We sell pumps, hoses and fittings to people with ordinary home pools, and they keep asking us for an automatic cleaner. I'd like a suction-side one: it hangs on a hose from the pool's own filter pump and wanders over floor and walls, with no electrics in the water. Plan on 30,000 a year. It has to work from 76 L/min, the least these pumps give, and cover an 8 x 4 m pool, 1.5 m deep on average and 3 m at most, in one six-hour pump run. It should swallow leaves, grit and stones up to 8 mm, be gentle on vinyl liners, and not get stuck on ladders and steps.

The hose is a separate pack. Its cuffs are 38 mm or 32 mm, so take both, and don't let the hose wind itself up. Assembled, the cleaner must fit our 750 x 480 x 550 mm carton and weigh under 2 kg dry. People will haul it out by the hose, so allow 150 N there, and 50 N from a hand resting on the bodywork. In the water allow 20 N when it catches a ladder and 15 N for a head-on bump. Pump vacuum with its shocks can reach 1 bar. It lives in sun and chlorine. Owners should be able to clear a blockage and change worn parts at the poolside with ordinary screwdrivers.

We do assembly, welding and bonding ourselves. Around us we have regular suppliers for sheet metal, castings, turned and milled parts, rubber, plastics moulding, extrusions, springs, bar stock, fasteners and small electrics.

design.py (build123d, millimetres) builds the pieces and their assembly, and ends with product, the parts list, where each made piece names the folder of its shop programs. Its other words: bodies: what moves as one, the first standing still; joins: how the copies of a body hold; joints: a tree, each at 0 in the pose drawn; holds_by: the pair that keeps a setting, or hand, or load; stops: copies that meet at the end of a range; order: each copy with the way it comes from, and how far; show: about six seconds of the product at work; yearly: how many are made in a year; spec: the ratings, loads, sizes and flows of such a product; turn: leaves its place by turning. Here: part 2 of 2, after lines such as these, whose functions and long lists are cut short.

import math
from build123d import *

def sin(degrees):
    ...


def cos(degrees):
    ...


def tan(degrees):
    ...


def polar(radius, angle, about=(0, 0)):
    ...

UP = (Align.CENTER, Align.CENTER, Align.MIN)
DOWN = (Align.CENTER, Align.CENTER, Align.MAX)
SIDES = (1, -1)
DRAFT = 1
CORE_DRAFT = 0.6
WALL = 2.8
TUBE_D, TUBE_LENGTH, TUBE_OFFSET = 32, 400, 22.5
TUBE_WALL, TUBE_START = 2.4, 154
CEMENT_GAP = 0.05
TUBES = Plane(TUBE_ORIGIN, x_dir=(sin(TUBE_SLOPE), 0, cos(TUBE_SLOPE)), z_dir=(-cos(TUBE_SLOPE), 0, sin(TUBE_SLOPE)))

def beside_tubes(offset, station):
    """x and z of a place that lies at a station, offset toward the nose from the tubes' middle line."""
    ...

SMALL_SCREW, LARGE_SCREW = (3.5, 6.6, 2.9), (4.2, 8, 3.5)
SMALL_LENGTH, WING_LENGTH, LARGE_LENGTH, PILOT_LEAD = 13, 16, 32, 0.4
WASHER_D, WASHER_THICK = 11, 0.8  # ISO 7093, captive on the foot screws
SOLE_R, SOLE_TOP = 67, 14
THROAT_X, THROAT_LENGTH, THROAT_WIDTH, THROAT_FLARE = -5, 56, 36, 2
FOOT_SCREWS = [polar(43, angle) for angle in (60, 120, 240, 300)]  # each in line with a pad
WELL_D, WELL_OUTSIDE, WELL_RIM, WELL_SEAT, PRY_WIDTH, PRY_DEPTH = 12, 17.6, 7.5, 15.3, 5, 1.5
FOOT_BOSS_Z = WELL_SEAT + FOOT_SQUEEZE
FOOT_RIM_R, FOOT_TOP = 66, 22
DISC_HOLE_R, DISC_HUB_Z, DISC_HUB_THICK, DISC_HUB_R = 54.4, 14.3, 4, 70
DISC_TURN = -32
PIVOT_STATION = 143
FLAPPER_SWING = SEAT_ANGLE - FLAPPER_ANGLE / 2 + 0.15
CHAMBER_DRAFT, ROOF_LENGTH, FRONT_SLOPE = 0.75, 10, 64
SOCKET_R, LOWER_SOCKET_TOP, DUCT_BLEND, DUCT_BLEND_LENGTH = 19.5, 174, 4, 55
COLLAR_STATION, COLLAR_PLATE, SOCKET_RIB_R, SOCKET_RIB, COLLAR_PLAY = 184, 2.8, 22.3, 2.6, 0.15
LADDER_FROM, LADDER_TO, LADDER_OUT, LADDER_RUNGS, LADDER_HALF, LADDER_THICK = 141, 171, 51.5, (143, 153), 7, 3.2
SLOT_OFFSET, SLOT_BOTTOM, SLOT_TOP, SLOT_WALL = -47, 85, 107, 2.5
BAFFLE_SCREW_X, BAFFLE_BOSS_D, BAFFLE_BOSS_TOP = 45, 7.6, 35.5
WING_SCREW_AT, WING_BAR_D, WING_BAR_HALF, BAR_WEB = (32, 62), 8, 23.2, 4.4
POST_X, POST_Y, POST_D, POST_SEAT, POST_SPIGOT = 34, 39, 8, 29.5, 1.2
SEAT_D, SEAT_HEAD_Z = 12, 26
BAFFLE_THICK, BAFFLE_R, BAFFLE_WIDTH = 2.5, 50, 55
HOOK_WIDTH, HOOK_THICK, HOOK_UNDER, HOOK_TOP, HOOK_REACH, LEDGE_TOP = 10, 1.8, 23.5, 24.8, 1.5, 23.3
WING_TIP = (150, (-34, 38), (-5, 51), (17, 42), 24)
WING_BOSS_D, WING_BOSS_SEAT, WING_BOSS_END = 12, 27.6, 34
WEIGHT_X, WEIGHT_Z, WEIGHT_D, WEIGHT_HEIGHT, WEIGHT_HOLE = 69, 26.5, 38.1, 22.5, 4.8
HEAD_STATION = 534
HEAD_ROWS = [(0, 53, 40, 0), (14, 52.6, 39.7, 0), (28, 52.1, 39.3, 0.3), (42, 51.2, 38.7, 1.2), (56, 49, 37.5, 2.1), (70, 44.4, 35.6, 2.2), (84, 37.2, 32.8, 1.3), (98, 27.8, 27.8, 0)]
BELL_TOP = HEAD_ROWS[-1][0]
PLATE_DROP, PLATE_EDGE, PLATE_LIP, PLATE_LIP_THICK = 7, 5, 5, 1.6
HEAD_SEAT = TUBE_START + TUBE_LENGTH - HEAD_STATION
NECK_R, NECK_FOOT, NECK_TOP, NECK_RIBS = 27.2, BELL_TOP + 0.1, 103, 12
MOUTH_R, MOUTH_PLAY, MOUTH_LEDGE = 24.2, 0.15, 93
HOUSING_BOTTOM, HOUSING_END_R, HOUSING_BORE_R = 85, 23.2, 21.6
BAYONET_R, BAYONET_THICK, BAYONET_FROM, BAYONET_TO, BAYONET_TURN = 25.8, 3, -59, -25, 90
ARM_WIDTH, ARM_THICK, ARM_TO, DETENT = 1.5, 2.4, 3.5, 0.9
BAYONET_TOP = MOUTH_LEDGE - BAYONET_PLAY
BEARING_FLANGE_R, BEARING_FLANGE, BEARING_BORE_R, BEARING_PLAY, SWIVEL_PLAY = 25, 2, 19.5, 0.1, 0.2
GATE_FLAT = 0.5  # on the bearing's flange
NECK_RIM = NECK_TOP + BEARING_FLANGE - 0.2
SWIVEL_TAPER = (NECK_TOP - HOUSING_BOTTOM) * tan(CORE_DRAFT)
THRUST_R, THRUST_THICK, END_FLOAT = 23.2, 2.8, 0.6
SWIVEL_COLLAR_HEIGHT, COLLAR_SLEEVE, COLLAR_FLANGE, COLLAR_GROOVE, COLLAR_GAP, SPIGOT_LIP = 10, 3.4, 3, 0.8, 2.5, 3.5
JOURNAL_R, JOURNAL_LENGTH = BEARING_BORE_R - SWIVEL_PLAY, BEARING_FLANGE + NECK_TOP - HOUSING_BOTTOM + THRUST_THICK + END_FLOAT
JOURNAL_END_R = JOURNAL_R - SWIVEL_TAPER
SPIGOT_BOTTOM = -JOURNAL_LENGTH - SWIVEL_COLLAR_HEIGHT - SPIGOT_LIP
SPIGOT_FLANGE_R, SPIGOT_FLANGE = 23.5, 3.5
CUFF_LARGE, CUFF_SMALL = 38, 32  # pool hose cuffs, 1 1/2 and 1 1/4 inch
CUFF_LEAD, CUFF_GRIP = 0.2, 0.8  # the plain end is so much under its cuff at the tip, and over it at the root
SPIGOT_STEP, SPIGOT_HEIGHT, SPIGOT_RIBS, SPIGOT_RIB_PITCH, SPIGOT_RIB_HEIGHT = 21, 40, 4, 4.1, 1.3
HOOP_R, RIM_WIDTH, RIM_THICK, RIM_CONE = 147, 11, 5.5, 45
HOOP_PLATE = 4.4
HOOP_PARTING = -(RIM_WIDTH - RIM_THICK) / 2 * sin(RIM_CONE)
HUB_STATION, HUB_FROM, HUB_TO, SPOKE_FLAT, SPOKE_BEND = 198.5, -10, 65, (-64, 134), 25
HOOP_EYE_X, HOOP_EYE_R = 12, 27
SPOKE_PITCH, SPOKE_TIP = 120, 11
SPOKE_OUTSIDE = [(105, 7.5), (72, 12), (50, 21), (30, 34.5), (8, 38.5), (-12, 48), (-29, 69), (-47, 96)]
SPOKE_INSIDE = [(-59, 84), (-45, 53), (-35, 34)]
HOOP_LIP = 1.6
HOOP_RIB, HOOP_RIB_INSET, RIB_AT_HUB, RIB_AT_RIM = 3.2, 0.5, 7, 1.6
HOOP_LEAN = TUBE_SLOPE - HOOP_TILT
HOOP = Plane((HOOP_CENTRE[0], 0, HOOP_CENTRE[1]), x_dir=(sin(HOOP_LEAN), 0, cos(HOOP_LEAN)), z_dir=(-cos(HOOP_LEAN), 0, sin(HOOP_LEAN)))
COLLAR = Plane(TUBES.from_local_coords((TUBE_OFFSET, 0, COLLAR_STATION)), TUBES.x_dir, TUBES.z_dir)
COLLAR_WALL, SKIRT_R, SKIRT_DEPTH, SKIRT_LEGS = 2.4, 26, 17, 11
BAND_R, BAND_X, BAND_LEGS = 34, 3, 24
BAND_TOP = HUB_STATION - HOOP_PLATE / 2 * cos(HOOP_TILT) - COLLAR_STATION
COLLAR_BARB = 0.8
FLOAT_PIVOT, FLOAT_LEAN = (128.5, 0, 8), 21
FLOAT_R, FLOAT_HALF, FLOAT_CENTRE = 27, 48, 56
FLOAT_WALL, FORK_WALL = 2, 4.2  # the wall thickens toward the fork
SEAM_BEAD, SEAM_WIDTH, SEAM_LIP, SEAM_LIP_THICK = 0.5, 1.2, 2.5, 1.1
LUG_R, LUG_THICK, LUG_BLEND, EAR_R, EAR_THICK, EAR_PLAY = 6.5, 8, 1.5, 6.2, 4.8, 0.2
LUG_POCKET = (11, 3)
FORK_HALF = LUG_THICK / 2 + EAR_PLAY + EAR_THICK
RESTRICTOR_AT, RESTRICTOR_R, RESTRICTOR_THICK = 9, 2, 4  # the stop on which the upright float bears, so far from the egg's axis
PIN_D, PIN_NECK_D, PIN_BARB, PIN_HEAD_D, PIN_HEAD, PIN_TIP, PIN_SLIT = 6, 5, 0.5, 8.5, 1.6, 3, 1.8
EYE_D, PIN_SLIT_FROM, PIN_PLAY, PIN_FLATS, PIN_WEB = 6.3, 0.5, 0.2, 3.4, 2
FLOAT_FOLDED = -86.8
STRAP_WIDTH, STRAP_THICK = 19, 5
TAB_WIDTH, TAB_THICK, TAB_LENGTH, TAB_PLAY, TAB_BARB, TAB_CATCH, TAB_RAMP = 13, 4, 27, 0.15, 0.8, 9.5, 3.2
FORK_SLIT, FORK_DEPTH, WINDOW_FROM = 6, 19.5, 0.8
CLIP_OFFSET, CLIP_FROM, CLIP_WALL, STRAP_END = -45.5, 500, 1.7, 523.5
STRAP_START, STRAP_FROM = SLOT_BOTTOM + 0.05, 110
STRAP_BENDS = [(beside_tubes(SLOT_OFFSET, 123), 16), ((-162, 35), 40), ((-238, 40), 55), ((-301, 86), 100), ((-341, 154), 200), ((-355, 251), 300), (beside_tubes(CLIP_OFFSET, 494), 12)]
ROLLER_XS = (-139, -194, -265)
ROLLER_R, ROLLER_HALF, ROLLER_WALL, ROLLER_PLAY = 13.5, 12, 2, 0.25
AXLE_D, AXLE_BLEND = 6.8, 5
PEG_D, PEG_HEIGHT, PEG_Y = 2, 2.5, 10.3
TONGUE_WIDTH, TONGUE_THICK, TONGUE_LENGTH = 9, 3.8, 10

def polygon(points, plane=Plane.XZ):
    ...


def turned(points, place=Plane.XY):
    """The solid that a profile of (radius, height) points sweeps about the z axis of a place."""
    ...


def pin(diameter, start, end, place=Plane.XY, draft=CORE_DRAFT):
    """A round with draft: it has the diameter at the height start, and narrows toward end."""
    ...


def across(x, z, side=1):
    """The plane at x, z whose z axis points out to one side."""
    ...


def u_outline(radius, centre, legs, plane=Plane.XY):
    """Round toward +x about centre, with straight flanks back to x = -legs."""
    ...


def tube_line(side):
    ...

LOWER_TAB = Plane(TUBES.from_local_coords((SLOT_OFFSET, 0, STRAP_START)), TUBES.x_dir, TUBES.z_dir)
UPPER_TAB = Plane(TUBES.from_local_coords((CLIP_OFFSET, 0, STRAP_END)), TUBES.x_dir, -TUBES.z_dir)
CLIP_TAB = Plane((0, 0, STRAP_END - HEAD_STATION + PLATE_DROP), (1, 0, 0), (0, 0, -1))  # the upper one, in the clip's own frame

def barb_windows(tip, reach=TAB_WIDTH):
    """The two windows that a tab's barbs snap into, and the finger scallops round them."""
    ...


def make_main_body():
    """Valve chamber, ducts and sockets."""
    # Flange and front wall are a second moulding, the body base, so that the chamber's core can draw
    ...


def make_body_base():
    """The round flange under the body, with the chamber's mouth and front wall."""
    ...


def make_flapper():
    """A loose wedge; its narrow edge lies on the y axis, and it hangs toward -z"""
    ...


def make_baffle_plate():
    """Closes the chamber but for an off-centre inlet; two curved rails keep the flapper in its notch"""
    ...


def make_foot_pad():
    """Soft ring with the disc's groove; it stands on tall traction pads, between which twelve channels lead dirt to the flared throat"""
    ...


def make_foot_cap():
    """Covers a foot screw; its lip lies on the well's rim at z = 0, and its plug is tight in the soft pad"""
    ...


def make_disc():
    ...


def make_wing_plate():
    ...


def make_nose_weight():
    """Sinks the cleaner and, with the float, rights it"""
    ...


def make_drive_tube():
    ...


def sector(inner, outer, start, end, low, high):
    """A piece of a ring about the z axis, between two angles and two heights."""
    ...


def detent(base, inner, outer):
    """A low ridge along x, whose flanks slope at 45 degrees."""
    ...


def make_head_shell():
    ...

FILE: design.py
def make_head_plate():
    """Closes the head from below; it has the two tube sockets and the pocket for the strap clip."""
    wide, deep = HEAD_ROWS[0][1:3]
    inset = WALL + 2 * CEMENT_GAP
    with BuildPart() as plate:
        with BuildSketch():
            Ellipse(wide, deep)
        with BuildSketch(Plane.XY.offset(-PLATE_DROP)):
            Ellipse(wide - 0.4, deep - 0.4)
        loft(ruled=True)
        fillet(plate.edges().group_by(Axis.Z)[0], PLATE_EDGE)
        with BuildSketch():
            Ellipse(wide - inset, deep - inset)
        with BuildSketch(Plane.XY.offset(PLATE_LIP)):
            Ellipse(wide - inset - 0.25, deep - inset - 0.25)
        loft(ruled=True)
        for height, less in ((PLATE_LIP, 0), (WALL - PLATE_DROP, 0.25)):
            with BuildSketch(Plane.XY.offset(height)):
                Ellipse(wide - inset - PLATE_LIP_THICK - less, deep - inset - PLATE_LIP_THICK - less)
        loft(ruled=True, mode=Mode.SUBTRACT)
        # Sockets and pocket
        seat = TUBE_D / 2 + CEMENT_GAP
        mouth = seat + (HEAD_SEAT + PLATE_DROP) * tan(CORE_DRAFT)
        bore, top = TUBE_D / 2 - TUBE_WALL, HEAD_SEAT + 2
        with BuildSketch(Plane.XY.offset(WALL - PLATE_DROP)):
            with Locations((CLIP_OFFSET + 1, 0)):
                Rectangle(TONGUE_THICK + 6, TONGUE_WIDTH + 4)
        extrude(amount=PLATE_LIP + PLATE_DROP - WALL, taper=DRAFT)
        for side in SIDES:
            place = Plane((side * TUBE_OFFSET, 0, 0))
            add(pin(2 * (mouth + 2.5), WALL - PLATE_DROP, top, place))
            add(turned([(0, -PLATE_DROP), (mouth + 0.6, -PLATE_DROP), (mouth, 0.6 - PLATE_DROP), (seat, HEAD_SEAT), (bore, HEAD_SEAT), (bore, top), (0, top)], place), mode=Mode.SUBTRACT)
        with BuildSketch(Plane.XY.offset(TONGUE_LENGTH + 0.5 - PLATE_DROP)):
            with Locations((CLIP_OFFSET, 0)):
                Rectangle(TONGUE_THICK + 2 * CEMENT_GAP, TONGUE_WIDTH + 2 * CEMENT_GAP)
        extrude(amount=-TONGUE_LENGTH - 1, taper=-CORE_DRAFT, mode=Mode.SUBTRACT)
    return plate.part


def housing_bore():
    """Radius and height of the seat for the bearing, from below."""
    return [(HOUSING_BORE_R - SWIVEL_TAPER, HOUSING_BOTTOM), (HOUSING_BORE_R, NECK_TOP - 0.5), (HOUSING_BORE_R + 0.5, NECK_TOP), (BEARING_FLANGE_R + 0.1, NECK_TOP), (BEARING_FLANGE_R + 0.15, NECK_RIM)]


def make_swivel_housing():
    """The head's neck, in the head's frame. Its lugs lock under the head's ledge, and it has low ribs for wet fingers."""
    seat = MOUTH_R - MOUTH_PLAY
    with BuildPart() as housing:
        sleeve = [(HOUSING_END_R - 0.1, HOUSING_BOTTOM), (HOUSING_END_R, BAYONET_TOP), (seat - 0.4, BAYONET_TOP), (seat, BAYONET_TOP + 0.4), (seat, BELL_TOP)]
        revolve(polygon([*sleeve, (NECK_R, NECK_FOOT), (NECK_R - 0.3, NECK_RIM), *reversed(housing_bore())]), Axis.Z)
        with BuildSketch(Plane.XY.offset(NECK_FOOT)):
            with PolarLocations(NECK_R - 1, NECK_RIBS, 180 / NECK_RIBS):
                Circle(1.5)
        extrude(amount=NECK_TOP - NECK_FOOT, taper=3 * DRAFT)
        for turn in (0, 180):
            add(sector(HOUSING_END_R - 0.5, BAYONET_R, turn + BAYONET_FROM, turn + BAYONET_TO, BAYONET_TOP - BAYONET_THICK, BAYONET_TOP))
            add(sector(BAYONET_R - ARM_WIDTH, BAYONET_R, turn + BAYONET_TO, turn + ARM_TO, BAYONET_TOP - ARM_THICK, BAYONET_TOP))
            add(Rot(0, 0, turn) * detent(BAYONET_TOP, BAYONET_R - ARM_WIDTH + 0.05, BAYONET_R - 0.1))
    return housing.part


def make_swivel_bearing():
    """Flanged bush; its flange lies in the housing's recess at z = 0 and takes the suction."""
    seat, length = HOUSING_BORE_R - BEARING_PLAY, NECK_TOP - HOUSING_BOTTOM - 0.3
    with BuildPart() as bearing:
        revolve(polygon([(BEARING_BORE_R - SWIVEL_TAPER, -length), (seat - SWIVEL_TAPER - 0.4, -length), (seat - SWIVEL_TAPER, 1 - length), (seat, 0), (BEARING_FLANGE_R, 0), (BEARING_FLANGE_R, BEARING_FLANGE), (BEARING_BORE_R + 0.5, BEARING_FLANGE), (BEARING_BORE_R, BEARING_FLANGE - 0.5)]), Axis.Z)
        # A flat on the flange's rim keeps the gate's vestige clear of the recess
        split(bisect_by=Plane.YZ.offset(BEARING_FLANGE_R - GATE_FLAT), keep=Keep.BOTTOM)
    return bearing.part


def make_swivel_washer():
    """Takes the pull of the hose, between collar and housing"""
    with BuildPart() as washer:
        with BuildSketch():
            Circle(THRUST_R)
            Circle(JOURNAL_END_R + SWIVEL_PLAY, mode=Mode.SUBTRACT)
        extrude(amount=-THRUST_THICK)
    return washer.part


def spigot_bore():
    """Radius and height of the water way through the spigot, from below."""
    large, small = CUFF_LARGE / 2 - 3.6, CUFF_SMALL / 2 - 2.6
    return [(large + 1, SPIGOT_BOTTOM), (large, SPIGOT_STEP - 4), (small + 0.3, SPIGOT_STEP - 1), (small - 0.2, SPIGOT_HEIGHT)]


def make_swivel_spigot():
    """The underside of its flange is z = 0. The ribbed step takes a 38 mm cuff, the plain end a 32 mm one."""
    root = CUFF_LARGE / 2 - SPIGOT_RIB_HEIGHT / 2
    ribs = []
    for k in range(SPIGOT_RIBS):
        top = SPIGOT_STEP - (SPIGOT_RIBS - 1 - k) * SPIGOT_RIB_PITCH
        ribs += [(root, top - 3.2), (root + SPIGOT_RIB_HEIGHT, top - 2.7), (root + SPIGOT_RIB_HEIGHT, top - 1.4), (root, top - 0.3)]
    with BuildPart() as spigot:
        groove, ledge = JOURNAL_END_R - COLLAR_GROOVE, SPIGOT_BOTTOM + SPIGOT_LIP
        catch = [(groove - 0.3, SPIGOT_BOTTOM), (JOURNAL_END_R, ledge - 1), (JOURNAL_END_R, ledge), (groove, ledge), (groove, 0.15 - JOURNAL_LENGTH), (JOURNAL_END_R, 0.15 - JOURNAL_LENGTH)]
        outside = [*catch, (JOURNAL_R, 0), (SPIGOT_FLANGE_R, 0.12), (SPIGOT_FLANGE_R, SPIGOT_FLANGE - 1.5), (SPIGOT_FLANGE_R - 1, SPIGOT_FLANGE - 0.5), (root, SPIGOT_FLANGE + 0.5)]
        end = [((CUFF_SMALL + CUFF_GRIP) / 2, SPIGOT_STEP + 0.5), ((CUFF_SMALL - CUFF_LEAD) / 2, SPIGOT_HEIGHT - 1), (CUFF_SMALL / 2 - 1, SPIGOT_HEIGHT - 0.15)]
        revolve(polygon([*outside, *ribs, *end, *reversed(spigot_bore())]), Axis.Z)
    return spigot.part


def collar_gap():
    with BuildPart() as gap:
        with BuildSketch(Plane.XY.offset(-SWIVEL_COLLAR_HEIGHT)):
            Rectangle(THRUST_R + 1, COLLAR_GAP, align=(Align.MIN, Align.CENTER))
        extrude(amount=SWIVEL_COLLAR_HEIGHT, taper=-DRAFT)
    return gap.part


def make_swivel_collar():
    """A split, flanged sleeve that snaps over the spigot's lip into its groove; a blade turned in the gap opens it again"""
    bore, height = JOURNAL_END_R - COLLAR_GROOVE, SWIVEL_COLLAR_HEIGHT
    with BuildPart() as collar:
        sleeve = [(bore + COLLAR_SLEEVE + 0.8, -COLLAR_FLANGE), (bore + COLLAR_SLEEVE + 0.1, -COLLAR_FLANGE - 0.7), (bore + COLLAR_SLEEVE, -height), (bore, -height), (bore + 0.1, -0.4), (bore + 0.5, 0)]
        revolve(polygon([(THRUST_R, 0), (THRUST_R, -COLLAR_FLANGE), *sleeve]), Axis.Z)
        add(collar_gap(), mode=Mode.SUBTRACT)
    return collar.part


def on_hoop(offset, station):
    """x and z in the hoop's frame of a place beside the tubes."""
    place = HOOP.to_local_coords(TUBES.from_local_coords((offset, 0, station)))
    return place.X, place.Z


def under_spokes(lift, depth=30, sag=0):
    """All that lies under the middle surface of hub and spokes, once that is lifted, and lowered by sag at the hub. The hub is square to the tubes; the spokes lean out to the rim."""
    reach = HOOP_R + RIM_WIDTH
    corners = [(-reach, HOOP_PARTING), (SPOKE_FLAT[0], HOOP_PARTING), on_hoop(HUB_FROM, HUB_STATION), on_hoop(HUB_TO, HUB_STATION), (SPOKE_FLAT[1], HOOP_PARTING), (reach, HOOP_PARTING)]
    with BuildPart() as under:
        with BuildSketch(Plane.XZ):
            with BuildLine():
                FilletPolyline(*[(x, z + lift - sag * (k in (2, 3))) for k, (x, z) in enumerate(corners)], radius=SPOKE_BEND)
                Polyline((reach, HOOP_PARTING + lift), (reach, -depth), (-reach, -depth), (-reach, HOOP_PARTING + lift))
            make_face()
        extrude(amount=reach, both=True)
    return under.part


def hoop_rib(edge):
    """The rib under the outer edge of two spokes and the hub."""
    spots = [(edge @ (k / 24), (edge % (k / 24)).rotate(Axis.Z, 90)) for k in range(25)]
    with BuildPart() as wall:
        for height in (-25, 15):
            half = HOOP_RIB / 2 + (height - 5) * tan(CORE_DRAFT)
            with BuildSketch(Plane.XY.offset(height)):
                with BuildLine():
                    outer, inner = (Spline(*[spot + inward * (HOOP_RIB_INSET + HOOP_RIB / 2 + side * half) for spot, inward in spots]) for side in (-1, 1))
                    Line(outer @ 0, inner @ 0)
                    Line(outer @ 1, inner @ 1)
                make_face()
        loft(ruled=True)
        add(under_spokes(0), mode=Mode.INTERSECT)
        add(under_spokes(-HOOP_PLATE / 2 - RIB_AT_RIM, 40, RIB_AT_HUB - RIB_AT_RIM), mode=Mode.SUBTRACT)
    return wall.part


def restrictor():
    """x and z in the hoop's frame of the middle of the round stop, which touches the upright egg."""
    under = FLOAT_HALF * math.sqrt(1 - (RESTRICTOR_AT / FLOAT_R) ** 2)
    touch = Vector(RESTRICTOR_AT, FLOAT_CENTRE - under) + Vector(RESTRICTOR_AT / FLOAT_R**2, -under / FLOAT_HALF**2).normalized() * RESTRICTOR_R
    touch = touch.rotate(Axis.Z, HOOP_LEAN + FLOAT_LEAN - 90)
    return FLOAT_PIVOT[0] + touch.X, FLOAT_PIVOT[2] + touch.Y


def lug_pocket():
    """Cores out the lug's root from below"""
    x, _, z = FLOAT_PIVOT
    with BuildPart() as pocket:
        with BuildSketch(Plane((x, 0, z - LUG_R))):
            SlotOverall(*LUG_POCKET)
        extrude(amount=-2 * LUG_R, taper=-DRAFT)
    return pocket.part


def make_hoop():
    with BuildPart() as hoop:
        # Three tapering spokes on a hub that is open toward the lower tube
        with BuildSketch(Plane.XY.offset(-25)):
            with BuildLine():
                end = HOOP_R - (RIM_WIDTH - RIM_THICK) / 2 * cos(RIM_CONE) - 0.6
                lower = [polar(SPOKE_TIP / 2, SPOKE_PITCH + turn, polar(end, SPOKE_PITCH)) for turn in (-90, 90)]
                outside = Spline((end, SPOKE_TIP / 2), *SPOKE_OUTSIDE, lower[0])
                Line(*lower)
                Spline(lower[1], *SPOKE_INSIDE, (-BAND_LEGS, HOOP_EYE_R))
                Line((-BAND_LEGS, HOOP_EYE_R), (HOOP_EYE_X, HOOP_EYE_R))
                mirror(about=Plane.XZ)
                ThreePointArc((HOOP_EYE_X, HOOP_EYE_R), (HOOP_EYE_X + HOOP_EYE_R, 0), (HOOP_EYE_X, -HOOP_EYE_R))
                Line((end, SPOKE_TIP / 2), (end, -SPOKE_TIP / 2))
            make_face()
        extrude(amount=50)
        add(under_spokes(HOOP_PLATE / 2), mode=Mode.INTERSECT)
        add(under_spokes(-HOOP_PLATE / 2), mode=Mode.SUBTRACT)
        edge_rib = hoop_rib(outside)
        add([edge_rib, edge_rib.mirror(Plane.XZ)])
        with BuildSketch(Plane.XZ):
            with Locations((-HOOP_R, 0)):
                SlotOverall(RIM_WIDTH, RIM_THICK, rotation=-RIM_CONE)
        revolve(axis=Axis.Z)
        # Two lips that locate it in the collar
        ends = [on_hoop(offset, HUB_STATION) for offset in (2, TUBE_OFFSET)]
        for side in SIDES:
            lip = polygon([*ends, *[(x, z - HOOP_PLATE / 2 - HOOP_LIP) for x, z in reversed(ends)]], Plane.XZ.offset(side * (BAND_R - COLLAR_WALL - 0.1 - HOOP_LIP / 2)))
            extrude(lip, HOOP_LIP / 2, both=True)
        # Lug for the float, flared at its root, and the restrictor between lug and rim
        x, _, z = FLOAT_PIVOT
        root, half = HOOP_PARTING - 1, LUG_THICK / 2
        with BuildPart():
            with BuildSketch(Plane.XZ):
                with BuildLine():
                    ThreePointArc(polar(LUG_R, 10, (x, z)), (x, z + LUG_R), polar(LUG_R, 170, (x, z)))
                    Polyline(polar(LUG_R, 170, (x, z)), (x - LUG_R - 2, root - 1), (x + LUG_R + 2, root), polar(LUG_R, 10, (x, z)))
                make_face()
            extrude(amount=LUG_THICK, both=True)
            flank = [(half + LUG_BLEND, root - 1), (half + LUG_BLEND, root + 2), (half + 0.05, z - EAR_R - 0.5), (half - 0.1, z + LUG_R)]
            extrude(polygon([*flank, *[(-y, height) for y, height in reversed(flank)]], Plane.YZ), HOOP_R, mode=Mode.INTERSECT)
        stop = restrictor()
        with BuildPart():
            with BuildSketch(Plane.XZ):
                with BuildLine():
                    ThreePointArc(polar(RESTRICTOR_R, 10, stop), polar(RESTRICTOR_R, 90, stop), polar(RESTRICTOR_R, 150, stop))
                    Polyline(polar(RESTRICTOR_R, 150, stop), (x + LUG_R - 1, z - 4), (x + LUG_R - 1, root), (HOOP_R - 3, root), (HOOP_R + 0.5, 1.5), polar(RESTRICTOR_R, 10, stop))
                make_face()
            extrude(amount=LUG_THICK, both=True)
            thin = RESTRICTOR_THICK / 2 - 2 * z * tan(DRAFT)
            extrude(polygon([(-RESTRICTOR_THICK / 2, root), (RESTRICTOR_THICK / 2, root), (thin, root + 2 * z), (-thin, root + 2 * z)], Plane.YZ), HOOP_R + 1, mode=Mode.INTERSECT)
        with Locations(across(x, z)):
            Cylinder(EYE_D / 2, 2 * LUG_THICK, mode=Mode.SUBTRACT)
        add(lug_pocket(), mode=Mode.SUBTRACT)
    return hoop.part


def make_hoop_collar():
    """Snaps sideways between the ribs of the upper socket; the hoop is welded on its rim."""
    with BuildPart() as collar:
        extrude(u_outline(BAND_R + 0.2, BAND_X, BAND_LEGS), BAND_TOP, taper=DRAFT)
        extrude(u_outline(BAND_R - COLLAR_WALL - 0.1, BAND_X, 2 * BAND_LEGS, Plane.XY.offset(COLLAR_PLATE)), BAND_TOP, taper=-CORE_DRAFT, mode=Mode.SUBTRACT)
        extrude(u_outline(SKIRT_R, 0, SKIRT_LEGS), -SKIRT_DEPTH, taper=DRAFT)
        extrude(u_outline(SKIRT_R - COLLAR_WALL - 0.3, 0, 2 * BAND_LEGS), -SKIRT_DEPTH, taper=-DRAFT, mode=Mode.SUBTRACT)
        # The jaw: round, narrowing to two barbs, then opening as a lead-in
        barb = SOCKET_R - COLLAR_BARB
        grip = SOCKET_R + 0.05
        behind = math.sqrt(grip**2 - barb**2)
        with BuildSketch():
            Circle(grip)
            Polygon((-behind, barb), (-BAND_LEGS - 1, barb + 4), (-BAND_LEGS - 1, -barb - 4), (-behind, -barb), align=None)
        extrude(amount=COLLAR_PLATE, mode=Mode.SUBTRACT)
        # Window in the step, and the notch for the body's lug
        with BuildSketch():
            add(u_outline(BAND_R - COLLAR_WALL - 0.6, BAND_X, BAND_LEGS))
            Circle(SKIRT_R + 0.8, mode=Mode.SUBTRACT)
            Rectangle(2 * BAND_R, SKIRT_R, align=(Align.MIN, Align.CENTER), mode=Mode.INTERSECT)
        extrude(amount=COLLAR_PLATE, mode=Mode.SUBTRACT)
        with BuildSketch(Plane.XY.offset(LADDER_TO + 0.4 - COLLAR_STATION)):
            with Locations((SKIRT_R, 0)):
                Rectangle(10, LADDER_THICK + 0.2)
        extrude(amount=-SKIRT_DEPTH, taper=-DRAFT, mode=Mode.SUBTRACT)
    return collar.part


def half_egg(inset, way, at_pole=None):
    """Half of the float's egg from its seam at z = 0, upward or downward, less an inset; at_pole is the inset at its end, if that differs."""
    with BuildPart() as egg:
        with BuildSketch(Plane.XZ):
            Ellipse(FLOAT_R - inset, FLOAT_HALF - (at_pole or inset))
            Rectangle(FLOAT_HALF, 2 * FLOAT_HALF, align=(Align.MIN, Align.MIN if way > 0 else Align.MAX), mode=Mode.INTERSECT)
        revolve(axis=Axis.Z)
    return egg.part


def seam_bead(way):
    return turned([(0, 0), (FLOAT_R + SEAM_BEAD, 0), (FLOAT_R + SEAM_BEAD - 0.1, way * SEAM_WIDTH / 2), (FLOAT_R - 0.5, way * 1.5 * SEAM_WIDTH), (0, way * 1.5 * SEAM_WIDTH)])


def make_float_top():
    lip = FLOAT_R - FLOAT_WALL + SEAM_LIP_THICK + 0.05
    with BuildPart() as top:
        add(half_egg(0, 1))
        add(seam_bead(1))
        add(half_egg(FLOAT_WALL, 1), mode=Mode.SUBTRACT)
        add(pin(2 * lip, 0, SEAM_LIP + 0.1, draft=3), mode=Mode.SUBTRACT)
    return top.part


def barb_lead_in():
    """The cone that leads the pin's barb into the far ear"""
    face, hole = FORK_HALF - EAR_THICK, (PIN_NECK_D + PIN_PLAY) / 2
    return turned([(0, 0), (hole + PIN_BARB - 0.05, 0), (hole + PIN_BARB - 0.05, face + 0.1), (hole - 0.1, face + 1.1), (0, face + 1.1)], across(0, -FLOAT_CENTRE))


def make_float_bottom():
    """The lower half of the egg, with the lip of the seam and the fork."""
    inside = FLOAT_R - FLOAT_WALL
    with BuildPart() as bottom:
        add(half_egg(0, -1))
        add(seam_bead(-1))
        revolve(polygon([(inside, 0), (inside + SEAM_LIP_THICK, 0), (inside + SEAM_LIP_THICK - 0.15, SEAM_LIP), (inside + 0.03, SEAM_LIP)]), Axis.Z)
        pivot = (0, -FLOAT_CENTRE)
        for side in SIDES:
            with BuildSketch(Plane.XZ.offset(side * (FORK_HALF - EAR_THICK)), mode=Mode.PRIVATE) as ear:
                with BuildLine():
                    ThreePointArc(polar(EAR_R, -8, pivot), (0, -FLOAT_CENTRE - EAR_R), polar(EAR_R, 188, pivot))
                    Polyline(polar(EAR_R, 188, pivot), (-EAR_R - 2, 8 - FLOAT_HALF), (EAR_R + 2, 8 - FLOAT_HALF), polar(EAR_R, -8, pivot))
                make_face()
                with Locations(pivot):
                    Circle(((PIN_D if side > 0 else PIN_NECK_D) + PIN_PLAY) / 2, mode=Mode.SUBTRACT)
            with BuildPart():
                extrude(ear.sketch, side * EAR_THICK)
                inner, outer, lean = side * (EAR_THICK - FORK_HALF), -side * FORK_HALF, side * 23 * tan(CORE_DRAFT)
                top = 23 - FLOAT_CENTRE - EAR_R
                extrude(polygon([(inner, top), (outer, top), (outer + lean, top - 23.1), (inner - lean, top - 23.1)], Plane.YZ), FLOAT_R, both=True, mode=Mode.INTERSECT)
        add(half_egg(FLOAT_WALL, -1, FORK_WALL), mode=Mode.SUBTRACT)
        add(barb_lead_in(), mode=Mode.SUBTRACT)
    return bottom.part


def make_float_pin():
    """Headed pin along z with a slit end. Its two barbs lie between flats, so that they close to less than the ear's hole"""
    step, barb, neck = FORK_HALF - EAR_THICK - 0.1, FORK_HALF + PIN_PLAY, PIN_NECK_D / 2
    with BuildPart() as barbs:
        revolve(polygon([(0, barb), (neck + PIN_BARB, barb + 0.05), (neck + PIN_BARB, barb + 0.6), (neck - 0.35, barb + PIN_TIP - 0.1), (0, barb + PIN_TIP - 0.1)]), Axis.Z)
        Box(PIN_HEAD_D, PIN_FLATS, 4 * FORK_HALF, mode=Mode.INTERSECT)
    with BuildPart() as float_pin:
        head = [(0, -FORK_HALF - PIN_HEAD), (PIN_HEAD_D / 2 - 1, 0.1 - FORK_HALF - PIN_HEAD), (PIN_HEAD_D / 2, 0.8 - FORK_HALF - PIN_HEAD), (PIN_HEAD_D / 2, -FORK_HALF - 0.05), (PIN_D / 2, -FORK_HALF)]
        shank = [(PIN_D / 2, step - 0.5), (neck, step), (neck, barb + 1), (neck - 0.5, barb + PIN_TIP), (0, barb + PIN_TIP + 0.1)]
        revolve(polygon([*head, *shank]), Axis.Z)
        add(barbs.part)
        with BuildSketch(Plane.XZ):
            with Locations((0, barb + PIN_TIP)):
                SlotOverall(2 * (barb + PIN_TIP - PIN_SLIT_FROM), PIN_SLIT, rotation=90)
        extrude(amount=PIN_D, both=True, mode=Mode.SUBTRACT)
        # Two flutes core out the shank
        for side in SIDES:
            with BuildSketch(Plane.XZ.offset(side * PIN_WEB / 2)):
                with Locations((0, (PIN_SLIT_FROM - PIN_WEB - FORK_HALF + 0.5) / 2)):
                    SlotOverall(FORK_HALF - 0.5 + PIN_SLIT_FROM - PIN_WEB, PIN_SLIT, rotation=90)
            extrude(amount=side * PIN_D / 2, mode=Mode.SUBTRACT)
    return float_pin.part


def roller_place(x):
    """The plane at a roller's middle; its z axis runs along the strap."""
    corners = [corner for corner, _ in STRAP_BENDS]
    (x0, z0), (x1, z1) = next((a, b) for a, b in zip(corners, corners[1:]) if a[0] > x > b[0])
    return Plane((x, 0, z0 + (z1 - z0) * (x - x0) / (x1 - x0)), x_dir=(0, 1, 0), z_dir=(x1 - x0, 0, z1 - z0))


def fork_slit(tip, start=0):
    """The slit that parts a tab into two springy prongs; it opens toward the tip."""
    root = FORK_DEPTH - FORK_SLIT / 2
    mouth = FORK_SLIT / 2 + (root - start) * tan(DRAFT)
    with BuildPart() as slit:
        with BuildSketch(Plane(tip.origin, tip.z_dir.cross(tip.x_dir), tip.x_dir)):
            with BuildLine():
                Polyline((FORK_SLIT / 2, root), (mouth, start), (-mouth, start), (-FORK_SLIT / 2, root))
                ThreePointArc((-FORK_SLIT / 2, root), (0, FORK_DEPTH), (FORK_SLIT / 2, root))
            make_face()
        extrude(amount=TAB_THICK / 2, both=True)
    return slit.part


def strap_tab(tip):
    """A flat, forked end of the strap, with a barb on each prong."""
    edge, crest = TAB_WIDTH / 2, TAB_WIDTH / 2 + TAB_PLAY + TAB_BARB
    with BuildPart() as tab:
        with BuildSketch(Plane.XZ):
            RectangleRounded(TAB_THICK, TAB_LENGTH, 1, align=(Align.CENTER, Align.MIN))
        extrude(amount=edge, both=True, taper=DRAFT)
        for side in SIDES:
            extrude(polygon([(side * (edge - 1), TAB_CATCH), (side * crest, TAB_CATCH), (side * crest, TAB_RAMP), (side * (edge - 0.2), WINDOW_FROM), (side * (edge - 1), WINDOW_FROM)], Plane.YZ), TAB_THICK / 2 - 0.5, both=True)
        add(fork_slit(Plane.XY), mode=Mode.SUBTRACT)
    return tip.location * tab.part


def make_bumper_strap():
    with BuildPart() as strap:
        with BuildLine(Plane.XZ) as path:
            FilletPolyline(beside_tubes(SLOT_OFFSET, STRAP_FROM), *[corner for corner, _ in STRAP_BENDS], beside_tubes(CLIP_OFFSET, CLIP_FROM), radius=[radius for _, radius in STRAP_BENDS])
        with BuildSketch(Plane(TUBES.from_local_coords((SLOT_OFFSET, 0, STRAP_FROM)), (0, 1, 0), TUBES.z_dir)):
            Ellipse(STRAP_WIDTH / 2, STRAP_THICK / 2)
        sweep(path=path.line)
        # An axle for each roller
        for x in ROLLER_XS:
            place = roller_place(x)
            with BuildSketch(Plane(place.origin, place.z_dir, place.x_dir)):
                Rectangle(2 * (ROLLER_HALF + ROLLER_PLAY), ROLLER_R)
            extrude(amount=STRAP_WIDTH, both=True, taper=-DRAFT, mode=Mode.SUBTRACT)
            end = ROLLER_HALF + ROLLER_PLAY + 0.2
            add(turned([(0, -end - AXLE_BLEND), (STRAP_THICK / 2 - 0.5, -end - AXLE_BLEND), (AXLE_D / 2, -end), (AXLE_D / 2, end), (STRAP_THICK / 2 - 0.5, end + AXLE_BLEND), (0, end + AXLE_BLEND)], place))
        add(strap_tab(LOWER_TAB))
        add(strap_tab(UPPER_TAB))
    return strap.part


def make_strap_clip():
    """The socket for the strap's upper tab, with a tongue that is cemented into the head; z = 0 at the head's underside."""
    length = HEAD_STATION - PLATE_DROP - CLIP_FROM - 0.2
    with BuildPart() as clip:
        with BuildSketch(Plane.XY.offset(-length)):
            RectangleRounded(TAB_THICK + 2 * CLIP_WALL + 0.8, STRAP_WIDTH, 2.5)
        extrude(amount=length, taper=DRAFT)
        with BuildSketch(CLIP_TAB.offset(-0.2)):
            Rectangle(TAB_THICK + 2 * TAB_PLAY, TAB_WIDTH + 2 * TAB_PLAY)
        extrude(amount=length, taper=-CORE_DRAFT, mode=Mode.SUBTRACT)
        add(barb_windows(CLIP_TAB), mode=Mode.SUBTRACT)
        with BuildSketch():
            Rectangle(TONGUE_THICK + 2 * TONGUE_LENGTH * tan(CORE_DRAFT), TONGUE_WIDTH + 2 * TONGUE_LENGTH * tan(CORE_DRAFT))
        extrude(amount=TONGUE_LENGTH, taper=CORE_DRAFT)
        chamfer(clip.edges().group_by(Axis.Z)[-1], 0.5)
    return clip.part


def make_roller_half():
    """Half a ball on the x axis; a peg and a hole locate it on its twin."""
    with BuildPart() as half:
        Sphere(ROLLER_R, rotation=(0, 90, 0))
        with BuildSketch():
            Rectangle(2 * ROLLER_HALF, 3 * ROLLER_R)
        extrude(amount=ROLLER_R + 1, taper=DRAFT, mode=Mode.INTERSECT)
        with BuildPart(mode=Mode.SUBTRACT):
            Sphere(ROLLER_R - ROLLER_WALL, rotation=(0, 90, 0))
            with BuildSketch():
                Rectangle(2 * (ROLLER_HALF - ROLLER_WALL), 3 * ROLLER_R)
                with Locations((0, PEG_Y), (0, -PEG_Y)):
                    Circle(PEG_D + 0.2, mode=Mode.SUBTRACT)
            extrude(amount=ROLLER_R, mode=Mode.INTERSECT)
        Cylinder(AXLE_D / 2 + ROLLER_PLAY, 3 * ROLLER_R, rotation=(0, 90, 0), mode=Mode.SUBTRACT)
        with Locations((0, PEG_Y, 0)):
            Cylinder(PEG_D / 2, PEG_HEIGHT, align=DOWN)
        with Locations((0, -PEG_Y, 0)):
            Cylinder(PEG_D / 2 + 0.1, PEG_HEIGHT + 0.3, align=UP, mode=Mode.SUBTRACT)
    return half.part


def make_screw(size, length):
    """Pan-head tapping screw with a cross recess."""
    diameter, head, height = size
    with BuildPart() as screw:
        revolve(polygon([(0, -length), (0.1 * diameter, -length), (diameter / 2, 0.8 * diameter - length), (diameter / 2, 0), (head / 2, 0), (head / 2, 0.55 * height), (head / 3, height), (0, height)]), Axis.Z)
        with BuildSketch(Plane.XY.offset(height)):
            Rectangle(head / 2, 0.8)
            Rectangle(0.8, head / 2)
        extrude(amount=-height / 2, mode=Mode.SUBTRACT)
    return screw.part


def make_foot_screw():
    """Tapping screw with a captive washer, whose face is z = 0."""
    with BuildPart() as screw:
        Cylinder(WASHER_D / 2, WASHER_THICK, align=UP)
        with Locations((0, 0, WASHER_THICK)):
            add(make_screw(SMALL_SCREW, SMALL_LENGTH))
    return screw.part


# Places of the pieces
ALONG = TUBES.z_dir
AT_HEAD = TUBES.offset(HEAD_STATION).location
AT_SPIGOT = AT_HEAD * Pos(0, 0, NECK_TOP + BEARING_FLANGE + END_FLOAT / 2)
AT_FLAPPER = TUBES.offset(PIVOT_STATION).location * Rot(0, FLAPPER_SWING, 0)
AT_FLOAT_PIVOT = Pos(HOOP.from_local_coords(FLOAT_PIVOT)) * Rot(0, -FLOAT_LEAN, 0)
AT_FLOAT = AT_FLOAT_PIVOT * Pos(0, 0, FLOAT_CENTRE)
WING_SCREWS = [across(*WING_SCREW_AT, side).offset(WING_BOSS_SEAT).location for side in SIDES] + [Pos(POST_X, side * POST_Y, SEAT_HEAD_Z) * Rot(180, 0, 0) for side in SIDES]

ROLLERS = [roller_place(x) for x in ROLLER_XS]


def at(place):
    return [round(v, 2) for v in place]


def named(piece, count):
    return [f"{piece}-{k + 1}" for k in range(count)]


def moulded(folder, material, colour):
    return {"folder": folder, "material": material, "finish": f"{colour} plastic"}


def tapping(size, length):
    return {"bought": f"TAPPING {size[0]}x{length}", "material": "stainless steel 316", "finish": "stainless steel"}


BLACK, TUBE_GREY, HOOP_GREY, DISC_GREY, PALE = "#101114", "#8ea3b2", "#7d919c", "#526c7a", "#c6d3e2"
UP_THE_TUBES, DOWN_THE_TUBES, DOWNWARD = list(ALONG), list(-ALONG), [0, 0, -1]
FLOAT_AXIS = [-sin(FLOAT_LEAN), 0, cos(FLOAT_LEAN)]
OUT_OF_CHAMBER = [cos(FRONT_SLOPE), 0, -sin(FRONT_SLOPE)]
BEAT = [{"move": {"flapper": angle}, "seconds": 0.15} for angle in (-2 * FLAPPER_SWING, 0)]

# There are no motors, boards or cables: the pool's filter pump (76 L/min or more) works the flapper through the hose.
# Water runs under the disc's edge and through its vents, along the foot's channels, through the baffle, and up the open tube at 2.2 m/s.
# Under water it weighs 2.6 N, over the middle of the foot; in air it leans back on its strap.
# All plastics are grades for sun and chlorine. The TPU is a polyether: 80 Shore A in the disc, 95 in foot and flapper.
product = {
    "name": "Twin-tube suction pool cleaner",
    "yearly": 30000,
    "pieces": {
        "Main body": moulded("main_body", "ASA", BLACK),
        "Body base": moulded("body_base", "ASA", BLACK),
        "Flapper": moulded("flapper", "TPU", PALE),
        "Baffle plate": moulded("baffle_plate", "ASA", BLACK),
        "Foot pad": moulded("foot_pad", "TPU", HOOP_GREY),
        "Foot cap": moulded("foot_cap", "LDPE", HOOP_GREY),
        "Disc": moulded("disc", "TPU", DISC_GREY),
        "Wing plate": moulded("wing_plate", "ASA", BLACK),
        "Nose weight": {"folder": "nose_weight", "material": "stainless steel 316", "finish": "stainless steel"},
        "Drive tube": {"folder": "drive_tube", "material": "PVC", "finish": f"{TUBE_GREY} plastic"},
        "Head plate": moulded("head_plate", "ASA", BLACK),
        "Head shell": moulded("head_shell", "ASA", BLACK),
        "Swivel housing": moulded("swivel_housing", "ASA", BLACK),
        "Swivel bearing": moulded("swivel_bearing", "acetal (POM)", "white"),
        "Swivel washer": moulded("swivel_washer", "acetal (POM)", "white"),
        "Swivel spigot": moulded("swivel_spigot", "ASA", BLACK),
        "Swivel collar": moulded("swivel_collar", "ASA", BLACK),
        "Hoop collar": moulded("hoop_collar", "PP", HOOP_GREY),
        "Hoop": moulded("hoop", "PP", HOOP_GREY),
        "Float bottom": moulded("float_bottom", "PP", PALE),
        "Float top": moulded("float_top", "PP", PALE),
        "Float pin": moulded("float_pin", "acetal (POM)", PALE),
        "Bumper strap": moulded("bumper_strap", "HDPE", BLACK),
        "Strap clip": moulded("strap_clip", "ASA", BLACK),
        "Roller half": moulded("roller_half", "acetal (POM)", BLACK),
        "Baffle screw": tapping(SMALL_SCREW, SMALL_LENGTH),
        "Foot screw": {
            **tapping(SMALL_SCREW, SMALL_LENGTH),
            "bought": f"pan head tapping screw {SMALL_SCREW[0]} x {SMALL_LENGTH} with captive washer, ISO 10510, A4",
            "threads": [{"male": True, "d": SMALL_SCREW[0], "pitch": -1.3, "from": [0, 0, 0], "to": [0, 0, WASHER_THICK - SMALL_LENGTH]}],
        },
        "Wing screw": tapping(SMALL_SCREW, WING_LENGTH),
        "Weight screw": tapping(LARGE_SCREW, LARGE_LENGTH),
    },
    # The swivel's bush and washer are free to turn, but are counted with body and spigot
    "bodies": {
        "body": ["Main body-1"],
        "disc": ["Disc-1"],
        "flapper": ["Flapper-1"],
        "float": ["Float bottom-1", "Float top-1", "Float pin-1"],
        "swivel": ["Swivel spigot-1", "Swivel collar-1", "Swivel washer-1"],
        **{f"roller {k + 1}": named("Roller half", 6)[2 * k:2 * k + 2] for k in range(len(ROLLERS))},
    },
    "joins": [
        # Every "glue" is solvent cement, and every "weld" ultrasonic; the ridges that melt away are not drawn
        ["Body base-1", "Main body-1", "glue"],
        *[[cap, "Foot pad-1", "press"] for cap in named("Foot cap", 4)],
        *[[tube, end, "glue"] for tube in named("Drive tube", 2) for end in ("Main body-1", "Head plate-1")],
        ["Head plate-1", "Head shell-1", "glue"],
        ["Swivel housing-1", "Head shell-1", "snap"],
        ["Swivel collar-1", "Swivel spigot-1", "snap"],
        ["Hoop collar-1", "Main body-1", "snap"],
        ["Hoop-1", "Hoop collar-1", "weld"],
        ["Float top-1", "Float bottom-1", "weld"],
        ["Float pin-1", "Float bottom-1", "snap"],
        ["Bumper strap-1", "Main body-1", "snap"],
        ["Strap clip-1", "Bumper strap-1", "snap"],
        ["Strap clip-1", "Head plate-1", "glue"],
        *[[f"Roller half-{2 * k + 1}", f"Roller half-{2 * k + 2}", "weld"] for k in range(len(ROLLERS))],
    ],
    "joints": [
        {"name": "disc", "type": "hinge", "on": "body", "moves": "disc", "at": [0, 0, DISC_HUB_Z + DISC_HUB_THICK / 2], "axis": [0, 0, 1]},
        # The flapper has no pin: its edge rocks in a notch, and the flow throws it from seat to seat
        {"name": "flapper", "type": "hinge", "on": "body", "moves": "flapper", "at": at(AT_FLAPPER.position), "axis": [0, 1, 0], "range": [-2 * FLAPPER_SWING, 0], "holds_by": "load"},
        # The float swings freely. Under water its lift holds it against the restrictor, as drawn; in air it folds onto the upper tube
        {"name": "float", "type": "hinge", "on": "body", "moves": "float", "at": at(AT_FLOAT_PIVOT.position), "axis": [0, 1, 0], "range": [FLOAT_FOLDED, 0], "holds_by": "load"},
        {"name": "swivel", "type": "hinge", "on": "body", "moves": "swivel", "at": list(AT_SPIGOT.position), "axis": list(ALONG)},
        *[{"name": f"roller {k + 1}", "type": "hinge", "on": "body", "moves": f"roller {k + 1}", "at": list(place.origin), "axis": list(place.z_dir)} for k, place in enumerate(ROLLERS)],
    ],
    "stops": [
        {"joint": "flapper", "at": 0, "between": ["Flapper-1", "Main body-1"]},
        {"joint": "flapper", "at": -2 * FLAPPER_SWING, "between": ["Flapper-1", "Main body-1"]},
        {"joint": "float", "at": FLOAT_FOLDED, "between": ["Float top-1", "Drive tube-1"]},
        {"joint": "float", "at": 0, "between": ["Float bottom-1", "Hoop-1"]},
    ],
    "order": [
        {"put": ["Main body-1"]},
        {"put": ["Body base-1"], "from": DOWNWARD, "travel": 60},
        {"group": "wings", "steps": [{"put": ["Wing plate-1"]}, {"put": ["Nose weight-1"], "from": DOWNWARD, "travel": 30}, {"put": ["Weight screw-1"], "from": DOWNWARD, "travel": 45}]},
        {"put": ["@wings"], "from": [0, 0, 1], "travel": 200},
        {"put": ["Wing screw-3", "Wing screw-4"], "from": DOWNWARD, "travel": 30},
        {"put": ["Wing screw-1"], "from": [0, 1, 0], "travel": 30},
        {"put": ["Wing screw-2"], "from": [0, -1, 0], "travel": 30},
        {"put": ["Flapper-1"], "from": OUT_OF_CHAMBER, "travel": 120},
        {"put": ["Baffle plate-1"], "path": [[HOOK_REACH + 0.1, 0, 0], [0, 0, -60]]},
        {"put": ["Baffle screw-1"], "from": DOWNWARD, "travel": 25},
        {"group": "foot", "steps": [{"put": ["Foot pad-1"]}, {"put": ["Disc-1"], "from": [0, 0, 1], "travel": 30}]},
        {"put": ["@foot"], "from": DOWNWARD, "travel": 30},
        {"put": named("Foot screw", 4), "from": DOWNWARD, "travel": 30},
        {"put": named("Foot cap", 4), "from": DOWNWARD, "travel": 15},
        {"put": named("Drive tube", 2), "from": UP_THE_TUBES, "travel": 50},
        # Hoop and strap go on before the head here; an owner passes the hoop over the head and springs the strap in
        {"group": "deflector", "steps": [
            {"put": ["Hoop collar-1"]},
            {"put": ["Hoop-1"], "from": UP_THE_TUBES, "travel": 25},
            {"group": "egg", "steps": [{"put": ["Float bottom-1"]}, {"put": ["Float top-1"], "from": FLOAT_AXIS, "travel": 15}]},
            {"put": ["@egg"], "from": FLOAT_AXIS, "travel": 30},
            {"put": ["Float pin-1"], "from": [0, -1, 0], "travel": 25},
        ]},
        {"put": ["@deflector"], "path": [at(TUBES.x_dir * 45), at(ALONG * 450)]},
        {"group": "bumper", "steps": [
            {"put": ["Bumper strap-1"]},
            *[{"put": [f"Roller half-{2 * k + 1 + j}"], "from": list(place.x_dir * side), "travel": 25} for k, place in enumerate(ROLLERS) for j, side in enumerate(SIDES)],
            {"put": ["Strap clip-1"], "from": UP_THE_TUBES, "travel": 30},
        ]},
        {"put": ["@bumper"], "from": UP_THE_TUBES, "travel": 500},
        {"group": "head", "steps": [{"put": ["Head shell-1"]}, {"put": ["Head plate-1"], "from": DOWN_THE_TUBES, "travel": 35}]},
        {"put": ["@head"], "from": UP_THE_TUBES, "travel": 45},
        # The swivel goes in last, as a unit; the owner twists it off to rinse or renew it, or to clear the head
        {"group": "swivel", "steps": [
            {"put": ["Swivel housing-1"]},
            {"put": ["Swivel bearing-1"], "from": UP_THE_TUBES, "travel": 30},
            {"put": ["Swivel spigot-1"], "from": UP_THE_TUBES, "travel": 40},
            {"put": ["Swivel washer-1"], "from": DOWN_THE_TUBES, "travel": 15},
            {"put": ["Swivel collar-1"], "from": DOWN_THE_TUBES, "travel": 15},
        ]},
        {"put": ["@swivel"], "from": UP_THE_TUBES, "travel": 35, "turn": {"at": list(AT_SPIGOT.position), "axis": UP_THE_TUBES, "angle": BAYONET_TURN}},
    ],
    "show": [
        *BEAT * 4,
        {"move": {"disc": 90, "swivel": 180, "roller 1": 360, "roller 2": 360, "roller 3": 360}, "seconds": 1.5},
        {"move": {"float": FLOAT_FOLDED}, "seconds": 1},
        {"move": {"float": 0}, "seconds": 1},
        *BEAT * 4,
    ],
    "spec": {
        "grams": 1800,
        "loads": [  # pump vacuum with water hammer, then loads of a moment
            {"in": "Main body-1", "bar": 1},
            {"in": "Head shell-1", "bar": 1},
            {"on": "Swivel spigot-1", "newtons": 150, "way": UP_THE_TUBES},  # hauled out by the hose
            {"on": "Bumper strap-1", "newtons": 15, "way": [1, 0, 0], "at": [-335, 0, 146]},  # bumps
            {"on": "Hoop-1", "newtons": 20, "way": [1, 0, 0], "at": at(HOOP.from_local_coords((0, HOOP_R, 0)))},
            {"on": "Float top-1", "newtons": 15, "way": [0, 1, 0], "at": at(AT_FLOAT.position)},
            {"on": "Wing plate-1", "newtons": 50, "way": DOWNWARD, "at": [WING_TIP[2][0], WING_TIP[0] - 5, WING_TIP[2][1]]},
        ],
        "flows": [{"of": "water", "bar": 0.5, "in": [THROAT_X, 0, SOLE_TOP], "out": at((AT_SPIGOT * Pos(0, 0, SPIGOT_HEIGHT - 3)).position), "bore": 25}],
    },
}

if __name__ == "__main__":
    tube, cap, roller_half = make_drive_tube(), make_foot_cap(), make_roller_half()
    foot_screw, wing_screw = make_foot_screw(), make_screw(SMALL_SCREW, WING_LENGTH)
    from_below = Rot(180, 0, 0)
    assembly = Compound(children=[
        Location() * make_main_body(),  # Main body-1
        Location() * make_body_base(),  # Body base-1
        AT_FLAPPER * make_flapper(),  # Flapper-1
        Location() * make_baffle_plate(),  # Baffle plate-1
        Pos(BAFFLE_SCREW_X, 0, FOOT_TOP - BAFFLE_THICK) * from_below * make_screw(SMALL_SCREW, SMALL_LENGTH),  # Baffle screw-1
        Location() * make_foot_pad(),  # Foot pad-1
        *[Pos(x, y, FOOT_BOSS_Z) * from_below * foot_screw for x, y in FOOT_SCREWS],  # Foot screw
        *[Pos(x, y, WELL_RIM) * cap for x, y in FOOT_SCREWS],  # Foot cap
        Rot(0, 0, DISC_TURN) * make_disc(),  # Disc-1
        Location() * make_wing_plate(),  # Wing plate-1
        *[place * wing_screw for place in WING_SCREWS],  # Wing screw
        Pos(WEIGHT_X, 0, WEIGHT_Z) * make_nose_weight(),  # Nose weight-1
        Pos(WEIGHT_X, 0, WEIGHT_Z) * from_below * make_screw(LARGE_SCREW, LARGE_LENGTH),  # Weight screw-1
        *[tube_line(side).offset(TUBE_START).location * tube for side in SIDES],  # Drive tube
        AT_HEAD * make_head_plate(),  # Head plate-1
        AT_HEAD * make_head_shell(),  # Head shell-1
        AT_HEAD * make_swivel_housing(),  # Swivel housing-1
        AT_HEAD * Pos(0, 0, NECK_TOP) * make_swivel_bearing(),  # Swivel bearing-1
        AT_SPIGOT * Pos(0, 0, THRUST_THICK - JOURNAL_LENGTH) * make_swivel_washer(),  # Swivel washer-1
        AT_SPIGOT * make_swivel_spigot(),  # Swivel spigot-1
        AT_SPIGOT * Pos(0, 0, -JOURNAL_LENGTH) * make_swivel_collar(),  # Swivel collar-1
        COLLAR.location * make_hoop_collar(),  # Hoop collar-1
        HOOP.location * make_hoop(),  # Hoop-1
        AT_FLOAT * make_float_bottom(),  # Float bottom-1
        AT_FLOAT * make_float_top(),  # Float top-1
        AT_FLOAT_PIVOT * Rot(-90, 0, 0) * make_float_pin(),  # Float pin-1
        Location() * make_bumper_strap(),  # Bumper strap-1
        AT_HEAD * Pos(CLIP_OFFSET, 0, -PLATE_DROP) * make_strap_clip(),  # Strap clip-1
        *[place.location * Rot(0, 90, 0) * Rot(turn, 0, 0) * roller_half for place in ROLLERS for turn in (0, 180)],  # Roller half
    ])
